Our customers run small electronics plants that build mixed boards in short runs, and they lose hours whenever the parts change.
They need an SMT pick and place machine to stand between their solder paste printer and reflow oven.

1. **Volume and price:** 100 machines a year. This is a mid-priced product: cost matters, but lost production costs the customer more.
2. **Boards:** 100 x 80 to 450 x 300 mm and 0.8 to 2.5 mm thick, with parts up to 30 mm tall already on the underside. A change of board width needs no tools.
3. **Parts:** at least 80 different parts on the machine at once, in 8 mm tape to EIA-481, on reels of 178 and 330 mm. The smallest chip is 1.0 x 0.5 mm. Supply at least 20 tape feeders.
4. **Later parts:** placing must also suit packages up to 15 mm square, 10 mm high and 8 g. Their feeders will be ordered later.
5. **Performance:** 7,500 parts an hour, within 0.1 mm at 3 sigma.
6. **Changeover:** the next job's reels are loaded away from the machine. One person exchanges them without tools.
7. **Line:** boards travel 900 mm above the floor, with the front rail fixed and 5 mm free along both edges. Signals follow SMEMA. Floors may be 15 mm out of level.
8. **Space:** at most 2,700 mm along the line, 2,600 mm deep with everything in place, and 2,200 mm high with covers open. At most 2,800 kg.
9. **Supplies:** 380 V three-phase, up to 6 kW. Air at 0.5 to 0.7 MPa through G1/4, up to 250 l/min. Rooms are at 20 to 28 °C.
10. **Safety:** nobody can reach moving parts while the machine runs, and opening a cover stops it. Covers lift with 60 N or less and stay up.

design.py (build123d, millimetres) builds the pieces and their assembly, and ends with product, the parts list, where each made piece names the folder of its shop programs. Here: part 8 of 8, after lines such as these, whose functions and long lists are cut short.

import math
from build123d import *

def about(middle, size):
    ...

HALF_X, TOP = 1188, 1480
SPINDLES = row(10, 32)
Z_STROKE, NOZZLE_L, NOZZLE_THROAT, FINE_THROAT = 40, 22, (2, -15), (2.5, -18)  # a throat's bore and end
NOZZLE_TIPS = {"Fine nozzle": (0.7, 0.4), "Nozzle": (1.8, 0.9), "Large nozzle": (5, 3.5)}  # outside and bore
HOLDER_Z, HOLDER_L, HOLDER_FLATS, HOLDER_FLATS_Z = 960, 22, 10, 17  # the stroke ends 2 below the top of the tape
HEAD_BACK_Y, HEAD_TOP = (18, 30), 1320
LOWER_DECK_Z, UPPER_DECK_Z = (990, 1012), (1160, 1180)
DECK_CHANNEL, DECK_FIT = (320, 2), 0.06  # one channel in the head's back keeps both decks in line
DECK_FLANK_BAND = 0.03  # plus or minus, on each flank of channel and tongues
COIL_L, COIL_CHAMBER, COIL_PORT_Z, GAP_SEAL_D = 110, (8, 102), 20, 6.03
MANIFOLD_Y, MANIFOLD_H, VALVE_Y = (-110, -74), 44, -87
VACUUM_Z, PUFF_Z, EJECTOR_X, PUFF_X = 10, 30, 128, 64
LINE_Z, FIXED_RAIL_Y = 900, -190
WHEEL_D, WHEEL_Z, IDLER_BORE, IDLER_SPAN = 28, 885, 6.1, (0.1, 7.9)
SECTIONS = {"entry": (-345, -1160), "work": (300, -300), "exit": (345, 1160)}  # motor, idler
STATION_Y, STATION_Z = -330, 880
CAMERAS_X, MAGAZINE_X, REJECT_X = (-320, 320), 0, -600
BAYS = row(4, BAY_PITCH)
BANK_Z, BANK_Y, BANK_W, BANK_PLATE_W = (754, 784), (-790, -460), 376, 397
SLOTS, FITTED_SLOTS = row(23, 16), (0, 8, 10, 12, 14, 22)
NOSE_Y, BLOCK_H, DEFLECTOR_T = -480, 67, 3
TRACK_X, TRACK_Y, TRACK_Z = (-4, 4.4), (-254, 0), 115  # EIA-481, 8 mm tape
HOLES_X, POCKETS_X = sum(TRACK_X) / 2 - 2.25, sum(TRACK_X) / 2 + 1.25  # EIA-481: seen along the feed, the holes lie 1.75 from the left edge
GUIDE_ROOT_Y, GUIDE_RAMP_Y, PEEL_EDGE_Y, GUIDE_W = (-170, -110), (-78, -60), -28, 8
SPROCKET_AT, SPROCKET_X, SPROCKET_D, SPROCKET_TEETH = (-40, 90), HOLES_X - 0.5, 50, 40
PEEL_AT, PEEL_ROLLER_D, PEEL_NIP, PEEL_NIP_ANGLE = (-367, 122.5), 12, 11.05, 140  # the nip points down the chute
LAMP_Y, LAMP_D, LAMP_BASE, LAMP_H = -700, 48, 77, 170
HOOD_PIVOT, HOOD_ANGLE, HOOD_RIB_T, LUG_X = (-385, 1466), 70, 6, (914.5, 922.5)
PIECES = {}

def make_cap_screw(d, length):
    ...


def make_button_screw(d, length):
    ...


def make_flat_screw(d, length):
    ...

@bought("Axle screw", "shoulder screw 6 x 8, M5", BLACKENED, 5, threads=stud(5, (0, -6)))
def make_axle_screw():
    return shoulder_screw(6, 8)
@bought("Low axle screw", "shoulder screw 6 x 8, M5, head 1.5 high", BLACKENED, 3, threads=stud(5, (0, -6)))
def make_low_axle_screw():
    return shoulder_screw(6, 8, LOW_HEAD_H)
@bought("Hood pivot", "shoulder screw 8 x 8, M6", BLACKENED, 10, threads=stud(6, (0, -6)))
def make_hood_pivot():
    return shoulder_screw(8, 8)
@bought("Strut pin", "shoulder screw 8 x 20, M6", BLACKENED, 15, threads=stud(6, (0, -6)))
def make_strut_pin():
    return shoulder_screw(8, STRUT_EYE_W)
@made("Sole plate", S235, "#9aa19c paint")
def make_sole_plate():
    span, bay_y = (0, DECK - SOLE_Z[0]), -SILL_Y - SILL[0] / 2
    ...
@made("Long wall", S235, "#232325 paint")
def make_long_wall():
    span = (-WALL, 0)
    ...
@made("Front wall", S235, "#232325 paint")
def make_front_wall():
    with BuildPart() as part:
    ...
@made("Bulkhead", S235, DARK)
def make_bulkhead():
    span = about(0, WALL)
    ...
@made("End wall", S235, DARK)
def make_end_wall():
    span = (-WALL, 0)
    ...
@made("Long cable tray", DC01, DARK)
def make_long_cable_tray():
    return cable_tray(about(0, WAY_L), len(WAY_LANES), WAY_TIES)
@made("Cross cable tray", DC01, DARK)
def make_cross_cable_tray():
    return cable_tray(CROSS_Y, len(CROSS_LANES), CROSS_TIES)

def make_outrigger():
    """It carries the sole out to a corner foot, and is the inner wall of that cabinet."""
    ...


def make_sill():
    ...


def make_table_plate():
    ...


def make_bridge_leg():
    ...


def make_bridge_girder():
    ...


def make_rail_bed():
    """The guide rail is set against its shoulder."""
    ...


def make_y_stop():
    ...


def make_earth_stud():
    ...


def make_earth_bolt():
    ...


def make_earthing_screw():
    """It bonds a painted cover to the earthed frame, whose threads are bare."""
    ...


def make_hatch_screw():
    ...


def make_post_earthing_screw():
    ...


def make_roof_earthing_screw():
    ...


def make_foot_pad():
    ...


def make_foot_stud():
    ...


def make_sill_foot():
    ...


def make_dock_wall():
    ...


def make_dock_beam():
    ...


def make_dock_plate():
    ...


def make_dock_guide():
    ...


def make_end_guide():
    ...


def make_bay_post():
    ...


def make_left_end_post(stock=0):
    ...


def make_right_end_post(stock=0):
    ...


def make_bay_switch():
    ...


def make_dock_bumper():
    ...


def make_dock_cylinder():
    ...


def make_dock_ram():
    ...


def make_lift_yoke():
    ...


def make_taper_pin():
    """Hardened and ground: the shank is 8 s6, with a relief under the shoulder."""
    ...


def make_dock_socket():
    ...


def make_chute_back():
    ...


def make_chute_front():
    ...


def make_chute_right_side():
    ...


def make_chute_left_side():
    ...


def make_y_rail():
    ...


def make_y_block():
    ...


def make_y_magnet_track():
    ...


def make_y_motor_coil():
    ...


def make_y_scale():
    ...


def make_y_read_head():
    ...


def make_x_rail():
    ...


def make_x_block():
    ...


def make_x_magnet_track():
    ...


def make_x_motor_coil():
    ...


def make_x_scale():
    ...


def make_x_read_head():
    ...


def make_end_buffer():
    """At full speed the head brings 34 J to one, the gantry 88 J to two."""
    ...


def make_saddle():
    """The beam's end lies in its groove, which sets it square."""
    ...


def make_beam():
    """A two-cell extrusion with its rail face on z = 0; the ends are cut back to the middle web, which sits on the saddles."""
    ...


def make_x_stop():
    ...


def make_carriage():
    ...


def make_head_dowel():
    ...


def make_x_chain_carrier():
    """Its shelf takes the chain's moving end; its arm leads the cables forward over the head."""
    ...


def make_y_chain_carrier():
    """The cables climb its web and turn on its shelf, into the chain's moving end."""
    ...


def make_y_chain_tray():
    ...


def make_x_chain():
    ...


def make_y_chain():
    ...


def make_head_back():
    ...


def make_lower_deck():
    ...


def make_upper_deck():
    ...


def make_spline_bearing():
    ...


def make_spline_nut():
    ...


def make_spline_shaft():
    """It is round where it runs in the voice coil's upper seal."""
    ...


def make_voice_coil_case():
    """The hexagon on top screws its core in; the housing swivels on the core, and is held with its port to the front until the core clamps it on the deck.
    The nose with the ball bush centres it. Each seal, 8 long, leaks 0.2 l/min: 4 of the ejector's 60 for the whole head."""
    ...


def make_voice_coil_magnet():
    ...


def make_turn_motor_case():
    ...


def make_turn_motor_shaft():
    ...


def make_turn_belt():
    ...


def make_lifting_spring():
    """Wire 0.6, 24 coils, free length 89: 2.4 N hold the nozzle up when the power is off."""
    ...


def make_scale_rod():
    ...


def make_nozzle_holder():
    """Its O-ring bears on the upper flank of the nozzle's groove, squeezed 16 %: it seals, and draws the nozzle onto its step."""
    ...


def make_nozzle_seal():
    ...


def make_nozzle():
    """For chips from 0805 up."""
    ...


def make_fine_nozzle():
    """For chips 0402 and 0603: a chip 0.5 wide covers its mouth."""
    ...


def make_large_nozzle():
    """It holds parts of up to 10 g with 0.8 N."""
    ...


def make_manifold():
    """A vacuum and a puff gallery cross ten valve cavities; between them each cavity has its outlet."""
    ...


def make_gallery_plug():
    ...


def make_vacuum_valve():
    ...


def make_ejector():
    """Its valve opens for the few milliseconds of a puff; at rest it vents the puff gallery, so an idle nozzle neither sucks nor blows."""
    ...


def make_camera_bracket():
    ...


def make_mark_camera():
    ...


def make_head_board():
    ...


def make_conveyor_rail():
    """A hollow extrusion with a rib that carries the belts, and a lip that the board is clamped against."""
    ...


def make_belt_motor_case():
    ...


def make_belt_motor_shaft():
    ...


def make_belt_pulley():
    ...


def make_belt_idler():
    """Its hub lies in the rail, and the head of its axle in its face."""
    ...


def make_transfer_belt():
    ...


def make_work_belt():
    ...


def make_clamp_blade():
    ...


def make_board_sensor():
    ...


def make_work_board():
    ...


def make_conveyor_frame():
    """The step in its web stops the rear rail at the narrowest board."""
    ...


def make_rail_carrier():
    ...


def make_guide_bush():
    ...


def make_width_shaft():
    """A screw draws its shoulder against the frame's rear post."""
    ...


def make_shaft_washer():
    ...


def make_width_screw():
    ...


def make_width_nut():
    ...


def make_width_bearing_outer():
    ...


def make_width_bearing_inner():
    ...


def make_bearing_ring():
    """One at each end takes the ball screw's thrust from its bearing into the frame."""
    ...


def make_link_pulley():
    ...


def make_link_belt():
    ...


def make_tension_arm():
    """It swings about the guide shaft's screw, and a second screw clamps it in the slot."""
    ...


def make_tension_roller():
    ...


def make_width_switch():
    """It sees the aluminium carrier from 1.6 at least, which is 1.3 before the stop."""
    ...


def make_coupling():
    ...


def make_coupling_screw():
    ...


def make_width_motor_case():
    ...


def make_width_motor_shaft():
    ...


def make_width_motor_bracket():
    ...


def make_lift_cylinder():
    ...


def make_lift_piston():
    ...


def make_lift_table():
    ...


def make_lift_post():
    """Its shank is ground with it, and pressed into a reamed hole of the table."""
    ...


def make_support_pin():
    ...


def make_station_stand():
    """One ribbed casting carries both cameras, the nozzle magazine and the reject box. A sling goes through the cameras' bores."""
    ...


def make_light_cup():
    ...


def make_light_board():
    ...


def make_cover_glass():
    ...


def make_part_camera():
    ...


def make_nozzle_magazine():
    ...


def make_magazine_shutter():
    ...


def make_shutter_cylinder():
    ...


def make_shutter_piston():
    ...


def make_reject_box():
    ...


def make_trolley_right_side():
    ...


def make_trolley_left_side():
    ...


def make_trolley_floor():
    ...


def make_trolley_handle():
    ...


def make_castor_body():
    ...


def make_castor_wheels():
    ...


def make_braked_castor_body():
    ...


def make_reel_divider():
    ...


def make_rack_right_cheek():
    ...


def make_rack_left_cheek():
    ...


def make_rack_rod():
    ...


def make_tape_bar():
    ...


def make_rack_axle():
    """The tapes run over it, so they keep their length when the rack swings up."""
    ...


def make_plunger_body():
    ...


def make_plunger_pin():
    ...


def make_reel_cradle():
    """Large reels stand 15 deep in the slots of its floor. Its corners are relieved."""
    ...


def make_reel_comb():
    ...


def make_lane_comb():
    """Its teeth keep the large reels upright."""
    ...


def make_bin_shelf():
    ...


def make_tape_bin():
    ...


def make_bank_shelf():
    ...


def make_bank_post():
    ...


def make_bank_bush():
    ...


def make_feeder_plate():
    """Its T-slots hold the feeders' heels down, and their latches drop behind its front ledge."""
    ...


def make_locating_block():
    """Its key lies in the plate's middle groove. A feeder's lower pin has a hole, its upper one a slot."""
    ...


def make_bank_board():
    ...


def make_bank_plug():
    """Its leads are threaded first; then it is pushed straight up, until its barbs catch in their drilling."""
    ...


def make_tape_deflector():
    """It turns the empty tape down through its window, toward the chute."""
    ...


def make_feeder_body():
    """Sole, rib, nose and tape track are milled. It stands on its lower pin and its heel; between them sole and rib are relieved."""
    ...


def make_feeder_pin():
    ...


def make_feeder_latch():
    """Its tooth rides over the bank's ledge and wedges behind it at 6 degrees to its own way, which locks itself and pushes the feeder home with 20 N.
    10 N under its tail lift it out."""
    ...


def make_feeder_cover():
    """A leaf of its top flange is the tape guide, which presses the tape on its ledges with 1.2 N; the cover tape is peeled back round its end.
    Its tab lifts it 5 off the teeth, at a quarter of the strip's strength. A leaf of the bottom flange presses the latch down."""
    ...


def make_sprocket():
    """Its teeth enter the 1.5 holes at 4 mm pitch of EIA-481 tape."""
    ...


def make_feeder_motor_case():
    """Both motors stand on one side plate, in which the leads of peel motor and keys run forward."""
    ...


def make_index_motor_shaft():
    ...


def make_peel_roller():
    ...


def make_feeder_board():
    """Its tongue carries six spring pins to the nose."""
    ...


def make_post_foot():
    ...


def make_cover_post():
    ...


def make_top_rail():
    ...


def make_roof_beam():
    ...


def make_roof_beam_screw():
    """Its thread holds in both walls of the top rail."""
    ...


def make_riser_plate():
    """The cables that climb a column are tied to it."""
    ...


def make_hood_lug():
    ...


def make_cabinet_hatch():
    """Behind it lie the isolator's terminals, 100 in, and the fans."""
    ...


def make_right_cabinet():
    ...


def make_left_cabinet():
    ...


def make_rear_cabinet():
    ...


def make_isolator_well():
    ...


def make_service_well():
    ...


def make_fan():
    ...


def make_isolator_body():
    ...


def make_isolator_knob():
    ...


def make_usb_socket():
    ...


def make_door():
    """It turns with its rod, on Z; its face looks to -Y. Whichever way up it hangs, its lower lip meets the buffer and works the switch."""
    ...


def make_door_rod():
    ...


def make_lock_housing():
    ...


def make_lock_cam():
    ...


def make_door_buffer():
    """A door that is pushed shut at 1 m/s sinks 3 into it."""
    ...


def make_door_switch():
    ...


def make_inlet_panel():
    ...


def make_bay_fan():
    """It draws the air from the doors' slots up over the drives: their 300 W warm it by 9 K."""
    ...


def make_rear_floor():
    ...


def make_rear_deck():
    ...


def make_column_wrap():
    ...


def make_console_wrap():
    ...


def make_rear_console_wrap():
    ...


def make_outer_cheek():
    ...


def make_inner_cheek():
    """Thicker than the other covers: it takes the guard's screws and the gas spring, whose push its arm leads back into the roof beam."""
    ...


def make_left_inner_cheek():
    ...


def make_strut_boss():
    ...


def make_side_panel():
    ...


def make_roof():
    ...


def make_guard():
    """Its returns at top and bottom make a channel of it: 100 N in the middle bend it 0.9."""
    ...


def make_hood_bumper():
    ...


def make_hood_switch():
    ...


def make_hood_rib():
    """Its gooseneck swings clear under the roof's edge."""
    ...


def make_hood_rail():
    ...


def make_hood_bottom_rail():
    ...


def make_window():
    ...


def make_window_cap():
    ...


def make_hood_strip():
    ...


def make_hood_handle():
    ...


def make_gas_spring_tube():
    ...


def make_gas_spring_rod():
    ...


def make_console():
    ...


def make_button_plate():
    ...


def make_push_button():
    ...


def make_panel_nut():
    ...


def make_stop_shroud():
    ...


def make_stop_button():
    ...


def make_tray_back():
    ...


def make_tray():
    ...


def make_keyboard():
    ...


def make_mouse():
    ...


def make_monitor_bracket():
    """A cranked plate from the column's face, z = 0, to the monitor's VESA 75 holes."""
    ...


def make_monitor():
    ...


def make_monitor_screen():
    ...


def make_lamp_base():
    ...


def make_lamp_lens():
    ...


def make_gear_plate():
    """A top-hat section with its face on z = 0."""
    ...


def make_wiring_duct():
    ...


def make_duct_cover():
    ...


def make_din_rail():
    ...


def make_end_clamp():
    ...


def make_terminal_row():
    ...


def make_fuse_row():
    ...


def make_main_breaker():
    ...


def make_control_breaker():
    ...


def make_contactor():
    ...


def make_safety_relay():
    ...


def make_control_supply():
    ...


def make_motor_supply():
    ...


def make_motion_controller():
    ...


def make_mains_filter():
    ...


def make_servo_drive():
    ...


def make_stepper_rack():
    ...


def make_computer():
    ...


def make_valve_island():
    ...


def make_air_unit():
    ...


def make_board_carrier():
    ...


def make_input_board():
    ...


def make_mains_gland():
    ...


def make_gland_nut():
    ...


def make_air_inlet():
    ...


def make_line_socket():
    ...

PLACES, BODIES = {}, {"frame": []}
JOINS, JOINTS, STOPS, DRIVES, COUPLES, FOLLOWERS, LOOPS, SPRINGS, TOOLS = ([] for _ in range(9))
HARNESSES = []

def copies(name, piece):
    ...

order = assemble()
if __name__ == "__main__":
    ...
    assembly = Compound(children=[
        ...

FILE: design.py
        *copies("Outrigger", make_outrigger()),  # Outrigger
        *copies("Sill", make_sill()),  # Sill
        *copies("Table plate", make_table_plate()),  # Table plate
        *copies("Bridge leg", make_bridge_leg()),  # Bridge leg
        *copies("Bridge girder", make_bridge_girder()),  # Bridge girder
        *copies("Rail bed", make_rail_bed()),  # Rail bed
        *copies("Y stop", make_y_stop()),  # Y stop
        *copies("Earth stud", make_earth_stud()),  # Earth stud
        *copies("Earth bolt", make_earth_bolt()),  # Earth bolt
        *copies("Earthing screw", make_earthing_screw()),  # Earthing screw
        *copies("Hatch screw", make_hatch_screw()),  # Hatch screw
        *copies("Post earthing screw", make_post_earthing_screw()),  # Post earthing screw
        *copies("Roof earthing screw", make_roof_earthing_screw()),  # Roof earthing screw
        *copies("Foot pad", make_foot_pad()),  # Foot pad
        *copies("Foot stud", make_foot_stud()),  # Foot stud
        *copies("Sill foot", make_sill_foot()),  # Sill foot
        *copies("Dock wall", make_dock_wall()),  # Dock wall
        *copies("Dock beam", make_dock_beam()),  # Dock beam
        *copies("Dock plate", make_dock_plate()),  # Dock plate
        *copies("Dock guide", make_dock_guide()),  # Dock guide
        *copies("End guide", make_end_guide()),  # End guide
        *copies("Bay post", make_bay_post()),  # Bay post
        *copies("Left end post", make_left_end_post()),  # Left end post
        *copies("Right end post", make_right_end_post()),  # Right end post
        *copies("Bay switch", make_bay_switch()),  # Bay switch
        *copies("Dock bumper", make_dock_bumper()),  # Dock bumper
        *copies("Dock cylinder", make_dock_cylinder()),  # Dock cylinder
        *copies("Dock ram", make_dock_ram()),  # Dock ram
        *copies("Lift yoke", make_lift_yoke()),  # Lift yoke
        *copies("Taper pin", make_taper_pin()),  # Taper pin
        *copies("Dock socket", make_dock_socket()),  # Dock socket
        *copies("Chute back", make_chute_back()),  # Chute back
        *copies("Chute front", make_chute_front()),  # Chute front
        *copies("Chute right side", make_chute_right_side()),  # Chute right side
        *copies("Chute left side", make_chute_left_side()),  # Chute left side
        *copies("Y rail", make_y_rail()),  # Y rail
        *copies("Y block", make_y_block()),  # Y block
        *copies("Y magnet track", make_y_magnet_track()),  # Y magnet track
        *copies("Y motor coil", make_y_motor_coil()),  # Y motor coil
        *copies("Y scale", make_y_scale()),  # Y scale
        *copies("Y read head", make_y_read_head()),  # Y read head
        *copies("X rail", make_x_rail()),  # X rail
        *copies("X block", make_x_block()),  # X block
        *copies("X magnet track", make_x_magnet_track()),  # X magnet track
        *copies("X motor coil", make_x_motor_coil()),  # X motor coil
        *copies("X scale", make_x_scale()),  # X scale
        *copies("X read head", make_x_read_head()),  # X read head
        *copies("End buffer", make_end_buffer()),  # End buffer
        *copies("Saddle", make_saddle()),  # Saddle
        *copies("Beam", make_beam()),  # Beam
        *copies("X stop", make_x_stop()),  # X stop
        *copies("Carriage", make_carriage()),  # Carriage
        *copies("Head dowel", make_head_dowel()),  # Head dowel
        *copies("X chain carrier", make_x_chain_carrier()),  # X chain carrier
        *copies("Y chain carrier", make_y_chain_carrier()),  # Y chain carrier
        *copies("Y chain tray", make_y_chain_tray()),  # Y chain tray
        *copies("X chain", make_x_chain()),  # X chain
        *copies("Y chain", make_y_chain()),  # Y chain
        *copies("Head back", make_head_back()),  # Head back
        *copies("Lower deck", make_lower_deck()),  # Lower deck
        *copies("Upper deck", make_upper_deck()),  # Upper deck
        *copies("Spline bearing", make_spline_bearing()),  # Spline bearing
        *copies("Spline shaft", make_spline_shaft()),  # Spline shaft
        *copies("Spline nut", make_spline_nut()),  # Spline nut
        *copies("Voice coil case", make_voice_coil_case()),  # Voice coil case
        *copies("Voice coil magnet", make_voice_coil_magnet()),  # Voice coil magnet
        *copies("Turn motor case", make_turn_motor_case()),  # Turn motor case
        *copies("Turn motor shaft", make_turn_motor_shaft()),  # Turn motor shaft
        *copies("Turn belt", make_turn_belt()),  # Turn belt
        *copies("Lifting spring", make_lifting_spring()),  # Lifting spring
        *copies("Scale rod", make_scale_rod()),  # Scale rod
        *copies("Nozzle holder", make_nozzle_holder()),  # Nozzle holder
        *copies("Nozzle seal", make_nozzle_seal()),  # Nozzle seal
        *copies("Nozzle", make_nozzle()),  # Nozzle
        *copies("Fine nozzle", make_fine_nozzle()),  # Fine nozzle
        *copies("Large nozzle", make_large_nozzle()),  # Large nozzle
        *copies("Manifold", make_manifold()),  # Manifold
        *copies("Gallery plug", make_gallery_plug()),  # Gallery plug
        *copies("Vacuum valve", make_vacuum_valve()),  # Vacuum valve
        *copies("Ejector", make_ejector()),  # Ejector
        *copies("Camera bracket", make_camera_bracket()),  # Camera bracket
        *copies("Mark camera", make_mark_camera()),  # Mark camera
        *copies("Head board", make_head_board()),  # Head board
        *copies("Conveyor rail", make_conveyor_rail()),  # Conveyor rail
        *copies("Belt motor case", make_belt_motor_case()),  # Belt motor case
        *copies("Belt motor shaft", make_belt_motor_shaft()),  # Belt motor shaft
        *copies("Belt pulley", make_belt_pulley()),  # Belt pulley
        *copies("Belt idler", make_belt_idler()),  # Belt idler
        *copies("Transfer belt", make_transfer_belt()),  # Transfer belt
        *copies("Work belt", make_work_belt()),  # Work belt
        *copies("Clamp blade", make_clamp_blade()),  # Clamp blade
        *copies("Board sensor", make_board_sensor()),  # Board sensor
        *copies("Work board", make_work_board()),  # Work board
        *copies("Conveyor frame", make_conveyor_frame()),  # Conveyor frame
        *copies("Rail carrier", make_rail_carrier()),  # Rail carrier
        *copies("Guide bush", make_guide_bush()),  # Guide bush
        *copies("Width shaft", make_width_shaft()),  # Width shaft
        *copies("Shaft washer", make_shaft_washer()),  # Shaft washer
        *copies("Width screw", make_width_screw()),  # Width screw
        *copies("Width nut", make_width_nut()),  # Width nut
        *copies("Width bearing outer", make_width_bearing_outer()),  # Width bearing outer
        *copies("Width bearing inner", make_width_bearing_inner()),  # Width bearing inner
        *copies("Bearing ring", make_bearing_ring()),  # Bearing ring
        *copies("Link pulley", make_link_pulley()),  # Link pulley
        *copies("Link belt", make_link_belt()),  # Link belt
        *copies("Tension arm", make_tension_arm()),  # Tension arm
        *copies("Tension roller", make_tension_roller()),  # Tension roller
        *copies("Width switch", make_width_switch()),  # Width switch
        *copies("Coupling", make_coupling()),  # Coupling
        *copies("Coupling screw", make_coupling_screw()),  # Coupling screw
        *copies("Width motor case", make_width_motor_case()),  # Width motor case
        *copies("Width motor shaft", make_width_motor_shaft()),  # Width motor shaft
        *copies("Width motor bracket", make_width_motor_bracket()),  # Width motor bracket
        *copies("Lift cylinder", make_lift_cylinder()),  # Lift cylinder
        *copies("Lift piston", make_lift_piston()),  # Lift piston
        *copies("Lift table", make_lift_table()),  # Lift table
        *copies("Lift post", make_lift_post()),  # Lift post
        *copies("Support pin", make_support_pin()),  # Support pin
        *copies("Station stand", make_station_stand()),  # Station stand
        *copies("Light cup", make_light_cup()),  # Light cup
        *copies("Light board", make_light_board()),  # Light board
        *copies("Cover glass", make_cover_glass()),  # Cover glass
        *copies("Part camera", make_part_camera()),  # Part camera
        *copies("Nozzle magazine", make_nozzle_magazine()),  # Nozzle magazine
        *copies("Magazine shutter", make_magazine_shutter()),  # Magazine shutter
        *copies("Shutter cylinder", make_shutter_cylinder()),  # Shutter cylinder
        *copies("Shutter piston", make_shutter_piston()),  # Shutter piston
        *copies("Reject box", make_reject_box()),  # Reject box
        *copies("Trolley right side", make_trolley_right_side()),  # Trolley right side
        *copies("Trolley left side", make_trolley_left_side()),  # Trolley left side
        *copies("Trolley floor", make_trolley_floor()),  # Trolley floor
        *copies("Trolley handle", make_trolley_handle()),  # Trolley handle
        *copies("Castor body", make_castor_body()),  # Castor body
        *copies("Castor wheels", make_castor_wheels()),  # Castor wheels
        *copies("Braked castor body", make_braked_castor_body()),  # Braked castor body
        *copies("Reel divider", make_reel_divider()),  # Reel divider
        *copies("Rack right cheek", make_rack_right_cheek()),  # Rack right cheek
        *copies("Rack left cheek", make_rack_left_cheek()),  # Rack left cheek
        *copies("Rack rod", make_rack_rod()),  # Rack rod
        *copies("Tape bar", make_tape_bar()),  # Tape bar
        *copies("Rack axle", make_rack_axle()),  # Rack axle
        *copies("Plunger body", make_plunger_body()),  # Plunger body
        *copies("Plunger pin", make_plunger_pin()),  # Plunger pin
        *copies("Reel cradle", make_reel_cradle()),  # Reel cradle
        *copies("Reel comb", make_reel_comb()),  # Reel comb
        *copies("Lane comb", make_lane_comb()),  # Lane comb
        *copies("Bin shelf", make_bin_shelf()),  # Bin shelf
        *copies("Tape bin", make_tape_bin()),  # Tape bin
        *copies("Bank shelf", make_bank_shelf()),  # Bank shelf
        *copies("Bank post", make_bank_post()),  # Bank post
        *copies("Bank bush", make_bank_bush()),  # Bank bush
        *copies("Feeder plate", make_feeder_plate()),  # Feeder plate
        *copies("Locating block", make_locating_block()),  # Locating block
        *copies("Bank board", make_bank_board()),  # Bank board
        *copies("Bank plug", make_bank_plug()),  # Bank plug
        *copies("Tape deflector", make_tape_deflector()),  # Tape deflector
        *copies("Feeder body", make_feeder_body()),  # Feeder body
        *copies("Feeder pin", make_feeder_pin()),  # Feeder pin

        *copies("Feeder latch", make_feeder_latch()),  # Feeder latch
        *copies("Feeder cover", make_feeder_cover()),  # Feeder cover
        *copies("Sprocket", make_sprocket()),  # Sprocket
        *copies("Feeder motor case", make_feeder_motor_case()),  # Feeder motor case
        *copies("Index motor shaft", make_index_motor_shaft()),  # Index motor shaft
        *copies("Peel roller", make_peel_roller()),  # Peel roller
        *copies("Feeder board", make_feeder_board()),  # Feeder board
        *copies("Post foot", make_post_foot()),  # Post foot
        *copies("Cover post", make_cover_post()),  # Cover post
        *copies("Top rail", make_top_rail()),  # Top rail
        *copies("Roof beam", make_roof_beam()),  # Roof beam
        *copies("Roof beam screw", make_roof_beam_screw()),  # Roof beam screw
        *copies("Riser plate", make_riser_plate()),  # Riser plate
        *copies("Hood lug", make_hood_lug()),  # Hood lug
        *copies("Right cabinet", make_right_cabinet()),  # Right cabinet
        *copies("Left cabinet", make_left_cabinet()),  # Left cabinet
        *copies("Rear cabinet", make_rear_cabinet()),  # Rear cabinet
        *copies("Cabinet hatch", make_cabinet_hatch()),  # Cabinet hatch
        *copies("Isolator well", make_isolator_well()),  # Isolator well
        *copies("Service well", make_service_well()),  # Service well
        *copies("Fan", make_fan()),  # Fan
        *copies("Service fan", make_fan()),  # Service fan
        *copies("Isolator body", make_isolator_body()),  # Isolator body
        *copies("Isolator knob", make_isolator_knob()),  # Isolator knob
        *copies("USB socket", make_usb_socket()),  # USB socket
        *copies("Door", make_door()),  # Door
        *copies("Door rod", make_door_rod()),  # Door rod
        *copies("Lock housing", make_lock_housing()),  # Lock housing
        *copies("Lock cam", make_lock_cam()),  # Lock cam
        *copies("Door buffer", make_door_buffer()),  # Door buffer
        *copies("Door switch", make_door_switch()),  # Door switch
        *copies("Inlet panel", make_inlet_panel()),  # Inlet panel
        *copies("Bay fan", make_bay_fan()),  # Bay fan
        *copies("Rear floor", make_rear_floor()),  # Rear floor
        *copies("Rear deck", make_rear_deck()),  # Rear deck
        *copies("Column wrap", make_column_wrap()),  # Column wrap
        *copies("Console wrap", make_console_wrap()),  # Console wrap
        *copies("Rear console wrap", make_rear_console_wrap()),  # Rear console wrap
        *copies("Outer cheek", make_outer_cheek()),  # Outer cheek
        *copies("Inner cheek", make_inner_cheek()),  # Inner cheek
        *copies("Left inner cheek", make_left_inner_cheek()),  # Left inner cheek
        *copies("Strut boss", make_strut_boss()),  # Strut boss
        *copies("Side panel", make_side_panel()),  # Side panel
        *copies("Roof", make_roof()),  # Roof
        *copies("Guard", make_guard()),  # Guard
        *copies("Hood bumper", make_hood_bumper()),  # Hood bumper
        *copies("Hood switch", make_hood_switch()),  # Hood switch
        *copies("Hood rib", make_hood_rib()),  # Hood rib
        *copies("Hood rail", make_hood_rail()),  # Hood rail
        *copies("Hood bottom rail", make_hood_bottom_rail()),  # Hood bottom rail
        *copies("Window", make_window()),  # Window
        *copies("Window cap", make_window_cap()),  # Window cap
        *copies("Hood strip", make_hood_strip()),  # Hood strip
        *copies("Hood handle", make_hood_handle()),  # Hood handle
        *copies("Gas spring tube", make_gas_spring_tube()),  # Gas spring tube
        *copies("Gas spring rod", make_gas_spring_rod()),  # Gas spring rod
        *copies("Console", make_console()),  # Console
        *copies("Button plate", make_button_plate()),  # Button plate
        *copies("Push button", make_push_button()),  # Push button
        *copies("Panel nut", make_panel_nut()),  # Panel nut
        *copies("Stop shroud", make_stop_shroud()),  # Stop shroud
        *copies("Stop button", make_stop_button()),  # Stop button
        *copies("Tray back", make_tray_back()),  # Tray back
        *copies("Tray", make_tray()),  # Tray
        *copies("Keyboard", make_keyboard()),  # Keyboard
        *copies("Mouse", make_mouse()),  # Mouse
        *copies("Monitor bracket", make_monitor_bracket()),  # Monitor bracket
        *copies("Monitor", make_monitor()),  # Monitor
        *copies("Monitor screen", make_monitor_screen()),  # Monitor screen
        *copies("Lamp base", make_lamp_base()),  # Lamp base
        *copies("Lamp lens", make_lamp_lens()),  # Lamp lens
        *copies("Gear plate", make_gear_plate()),  # Gear plate
        *copies("Wiring duct", make_wiring_duct()),  # Wiring duct
        *copies("Duct cover", make_duct_cover()),  # Duct cover
        *copies("DIN rail", make_din_rail()),  # DIN rail
        *copies("End clamp", make_end_clamp()),  # End clamp
        *copies("Terminal row", make_terminal_row()),  # Terminal row
        *copies("Fuse row", make_fuse_row()),  # Fuse row
        *copies("Main breaker", make_main_breaker()),  # Main breaker
        *copies("Control breaker", make_control_breaker()),  # Control breaker
        *copies("Contactor", make_contactor()),  # Contactor
        *copies("Safety relay", make_safety_relay()),  # Safety relay
        *copies("Control supply", make_control_supply()),  # Control supply
        *copies("Motor supply", make_motor_supply()),  # Motor supply
        *copies("Motion controller", make_motion_controller()),  # Motion controller
        *copies("Mains filter", make_mains_filter()),  # Mains filter
        *copies("Servo drive", make_servo_drive()),  # Servo drive
        *copies("Stepper rack", make_stepper_rack()),  # Stepper rack
        *copies("Computer", make_computer()),  # Computer
        *copies("Valve island", make_valve_island()),  # Valve island
        *copies("Air unit", make_air_unit()),  # Air unit
        *copies("Board carrier", make_board_carrier()),  # Board carrier
        *copies("Input board", make_input_board()),  # Input board
        *copies("Mains gland", make_mains_gland()),  # Mains gland
        *copies("Gland nut", make_gland_nut()),  # Gland nut
        *copies("Air inlet", make_air_inlet()),  # Air inlet
        *copies("Line socket", make_line_socket()),  # Line socket
        *copies("Black button screw M3x8", make_button_screw(3, 8)),  # Black button screw M3x8
        *copies("Black button screw M4x8", make_button_screw(4, 8)),  # Black button screw M4x8
        *copies("Button screw M3x8", make_button_screw(3, 8)),  # Button screw M3x8
        *copies("Button screw M4x8", make_button_screw(4, 8)),  # Button screw M4x8
        *copies("Button screw M5x10", make_button_screw(5, 10)),  # Button screw M5x10
        *copies("Button screw M5x40", make_button_screw(5, 40)),  # Button screw M5x40
        *copies("Cap screw M2.5x10", make_cap_screw(2.5, 10)),  # Cap screw M2.5x10
        *copies("Cap screw M3x10", make_cap_screw(3, 10)),  # Cap screw M3x10
        *copies("Cap screw M3x12", make_cap_screw(3, 12)),  # Cap screw M3x12
        *copies("Cap screw M4x10", make_cap_screw(4, 10)),  # Cap screw M4x10
        *copies("Cap screw M4x12", make_cap_screw(4, 12)),  # Cap screw M4x12
        *copies("Cap screw M4x16", make_cap_screw(4, 16)),  # Cap screw M4x16
        *copies("Cap screw M4x20", make_cap_screw(4, 20)),  # Cap screw M4x20
        *copies("Cap screw M4x25", make_cap_screw(4, 25)),  # Cap screw M4x25
        *copies("Cap screw M5x12", make_cap_screw(5, 12)),  # Cap screw M5x12
        *copies("Cap screw M5x16", make_cap_screw(5, 16)),  # Cap screw M5x16
        *copies("Cap screw M5x20", make_cap_screw(5, 20)),  # Cap screw M5x20
        *copies("Cap screw M5x50", make_cap_screw(5, 50)),  # Cap screw M5x50
        *copies("Cap screw M6x12", make_cap_screw(6, 12)),  # Cap screw M6x12
        *copies("Cap screw M6x16", make_cap_screw(6, 16)),  # Cap screw M6x16
        *copies("Cap screw M6x20", make_cap_screw(6, 20)),  # Cap screw M6x20
        *copies("Cap screw M6x50", make_cap_screw(6, 50)),  # Cap screw M6x50
        *copies("Cap screw M6x90", make_cap_screw(6, 90)),  # Cap screw M6x90
        *copies("Cap screw M8x20", make_cap_screw(8, 20)),  # Cap screw M8x20
        *copies("Cap screw M8x25", make_cap_screw(8, 25)),  # Cap screw M8x25
        *copies("Cap screw M8x35", make_cap_screw(8, 35)),  # Cap screw M8x35
        *copies("Cap screw M10x30", make_cap_screw(10, 30)),  # Cap screw M10x30
        *copies("Flat screw M8x20", make_flat_screw(8, 20)),  # Flat screw M8x20
        *copies("Grey flat screw M3x8", make_flat_screw(3, 8)),  # Grey flat screw M3x8
        *copies("White flat screw M3x8", make_flat_screw(3, 8)),  # White flat screw M3x8
    ])

    NOZZLES, PICKING, FEEDING = range(1, len(SPINDLES) + 1), (4, 5, 6, 7), (8, 9, 10, 11)
    BELT_TURN = 360 / (math.pi * WHEEL_D)
    FEED_STEPS = [("index", 360 / SPROCKET_TEETH), ("peel", 360 / SPROCKET_TEETH * SPROCKET_D / PEEL_ROLLER_D)]
    PICK_X, PICK_Y = POCKETS_X, NOSE_Y + PEEL_EDGE_Y + 2  # the first open pocket
    PICK_DEPTH = HOLDER_Z - NOZZLE_L - LINE_Z

    def dip(numbers, depth):
        return [{"move": {f"nozzle {k}": z for k in numbers}, "seconds": 0.2} for z in (-depth, 0)]

    def flanks(width, zs):
        return {"features": [{"at": [x, HEAD_BACK_Y[0] + DECK_CHANNEL[1] / 2, sum(zs) / 2], "place": DECK_FLANK_BAND} for x in about(0, width)]}

    product = {
        "name": "SMT pick and place machine",
        "yearly": 100,

        "pieces": PIECES,
        "bodies": BODIES,
        "joins": JOINS,
        "joints": JOINTS,
        "stops": STOPS,
        "loops": LOOPS,
        "couples": COUPLES,
        "followers": FOLLOWERS,
        "springs": SPRINGS,
        "drives": DRIVES,
        "tools": TOOLS,
        "tolerances": {"Head back": flanks(DECK_CHANNEL[0], LOWER_DECK_Z), "Lower deck": flanks(DECK_CHANNEL[0] - DECK_FIT, LOWER_DECK_Z),
                       "Upper deck": flanks(DECK_CHANNEL[0] - DECK_FIT, UPPER_DECK_Z)},
        # Supplies
        #   380 V 3~, 8 A: gland, isolator, terminals, C16 breaker (4 x 2.5 mm2); filter, two contactors in series, servo drives and motor supply.
        #   24 V, 40 A, from the motor supply, through the fuse row: stepper rack 6 A; head board 7 A (3 x 2.5 mm2 through both chains, with its control supply);
        #     and 1.5 A to each feeder bank, through the input board.
        #   24 V, 20 A, from the control supply behind the C6 breaker, through the fuse row: computer, controller, safety relay, head board, bay fan,
        #     and the input board, which feeds fans, lamps, sensors and valves.
        #   Air, 0.5 MPa, 200 l/min: inlet, air unit with dump valve, valve island (hose 8), and ejector and puff (hose 8 through both chains).
        # Loads: their drive or output, and their cable
        #   Y motors (2) and X motor: a servo drive each; 4 x 1 mm2 screened. Read heads with their limit sensors: the same drives; 10 x 0.14 screened. All in the chains.
        #   Voice coils, turn motors, vacuum valves with sensors (10 each) and the blow-off valve: head board; their own leads. Head and input boards: controller; CAN, 3 x 0.25 screened.
        #   Belt motors (6) and width motor: stepper rack; 4 x 0.5 mm2. Drives, stepper rack and computer: controller; Cat6.
        #   Index and peel motors (24 each): feeder boards, which plug into the bank boards; dock plugs; 4 x 0.34 screened (24 V and RS-485) to the input board.
        #   Dock (4), lift and shutter cylinders: valve island; hose 4. Island: input board; 7 x 0.25 mm2.
        #   Fans (7), signal lamp, light boards (2): input board; single wires in braid.
        # Inputs
        #   Stop buttons (2), hood switches (2), door switches (4), bay switches (4, in series): safety relay; two channels of 0.34 mm2, and 24 V to each switch.
        #     Its STOP line has the drives brake at once (0.06 s from full speed); 0.3 s later it drops their torque, the contactors and the dump valve.
        #   Push buttons, board sensors (4), width and pressure switches, line sockets (2): input board; 0.25 mm2.
        #   Reed switches of the dock cylinders and the lift cylinder (10): input board; 3 x 0.14 mm2 from an M8 socket on each cylinder.
        #   Cameras (3): computer; Cat6, which also powers them. Monitors (USB-C), keyboard, mouse, USB socket: computer; ready-made cables.
        # No axis has a holding brake: X and Y lie level, their drives short the coils when the power fails, and springs lift the nozzles.
        "harnesses": HARNESSES,
        "order": order,
        "show": [
            {"move": {"front hood": HOOD_ANGLE, "table lift": 40}, "seconds": 1},
            {"move": {"x axis": BAYS[1] + PICK_X, "y axis": PICK_Y, **{f"{joint} {k}": step for joint, step in FEED_STEPS for k in FEEDING}}, "seconds": 0.7},
            *dip(PICKING, PICK_DEPTH),
            {"move": {"x axis": CAMERAS_X[0], "y axis": STATION_Y}, "seconds": 0.4},
            {"move": {"x axis": -120, "y axis": 60, **{f"turn {k}": 90 for k in PICKING}}, "seconds": 0.5},
            *dip(PICKING[:2], PICK_DEPTH - 2),
            {"move": {"x axis": 150, "y axis": -120, **{f"turn {k}": -90 for k in PICKING}}, "seconds": 0.5},
            *dip(PICKING[2:], PICK_DEPTH - 2),
            {"move": {"x axis": BAYS[3] + PICK_X, "y axis": PICK_Y, "table lift": 0}, "seconds": 0.7},
            {"move": {"board": 800, **{f"{rail} {section} belt": 800 * BELT_TURN for rail in ("front", "rear") for section in SECTIONS}}, "seconds": 1.6}],
        "spec": {
            "size": [2 * HALF_X + 23, None, TOP + LAMP_H],
            "grams": 2400000,
            "volts": 380, "watts": 5000, "bar": 5, "range_c": [20, 28],
            # Suction: from a nozzle's tip through holder and hollow shaft to the voice coil's port; along the manifold's gallery to the ejector.
            # Their bar is the pressure below that of the room
            "flows": [{"of": "air", "bar": 0.85, "in": [SPINDLES[0], 0, HOLDER_Z - NOZZLE_L + 1], "out": [SPINDLES[0], -13, LOWER_DECK_Z[1] + COIL_PORT_Z], "bore": NOZZLE_TIPS["Nozzle"][1]},
                      {"of": "air", "bar": 0.85, "in": [SPINDLES[0] + 8, VALVE_Y, LOWER_DECK_Z[1] + VACUUM_Z],
                       "out": [EJECTOR_X, MANIFOLD_Y[0], LOWER_DECK_Z[1] + VACUUM_Z], "bore": 1}],
            "mates": [["Nozzle-1", "nozzle 7"], ["Nozzle holder-1", "nozzle holder 7", [SPINDLES[0], 0, HOLDER_Z], [0, 0, -1]],
                      ["Feeder body-1", "tape track 8", [BAYS[0] + SLOTS[0] + sum(TRACK_X) / 2, NOSE_Y - 120, BANK_Z[1] + TRACK_Z], [0, 0, 1]],
                      ["Air inlet-1", "G1/4"]]},
    }
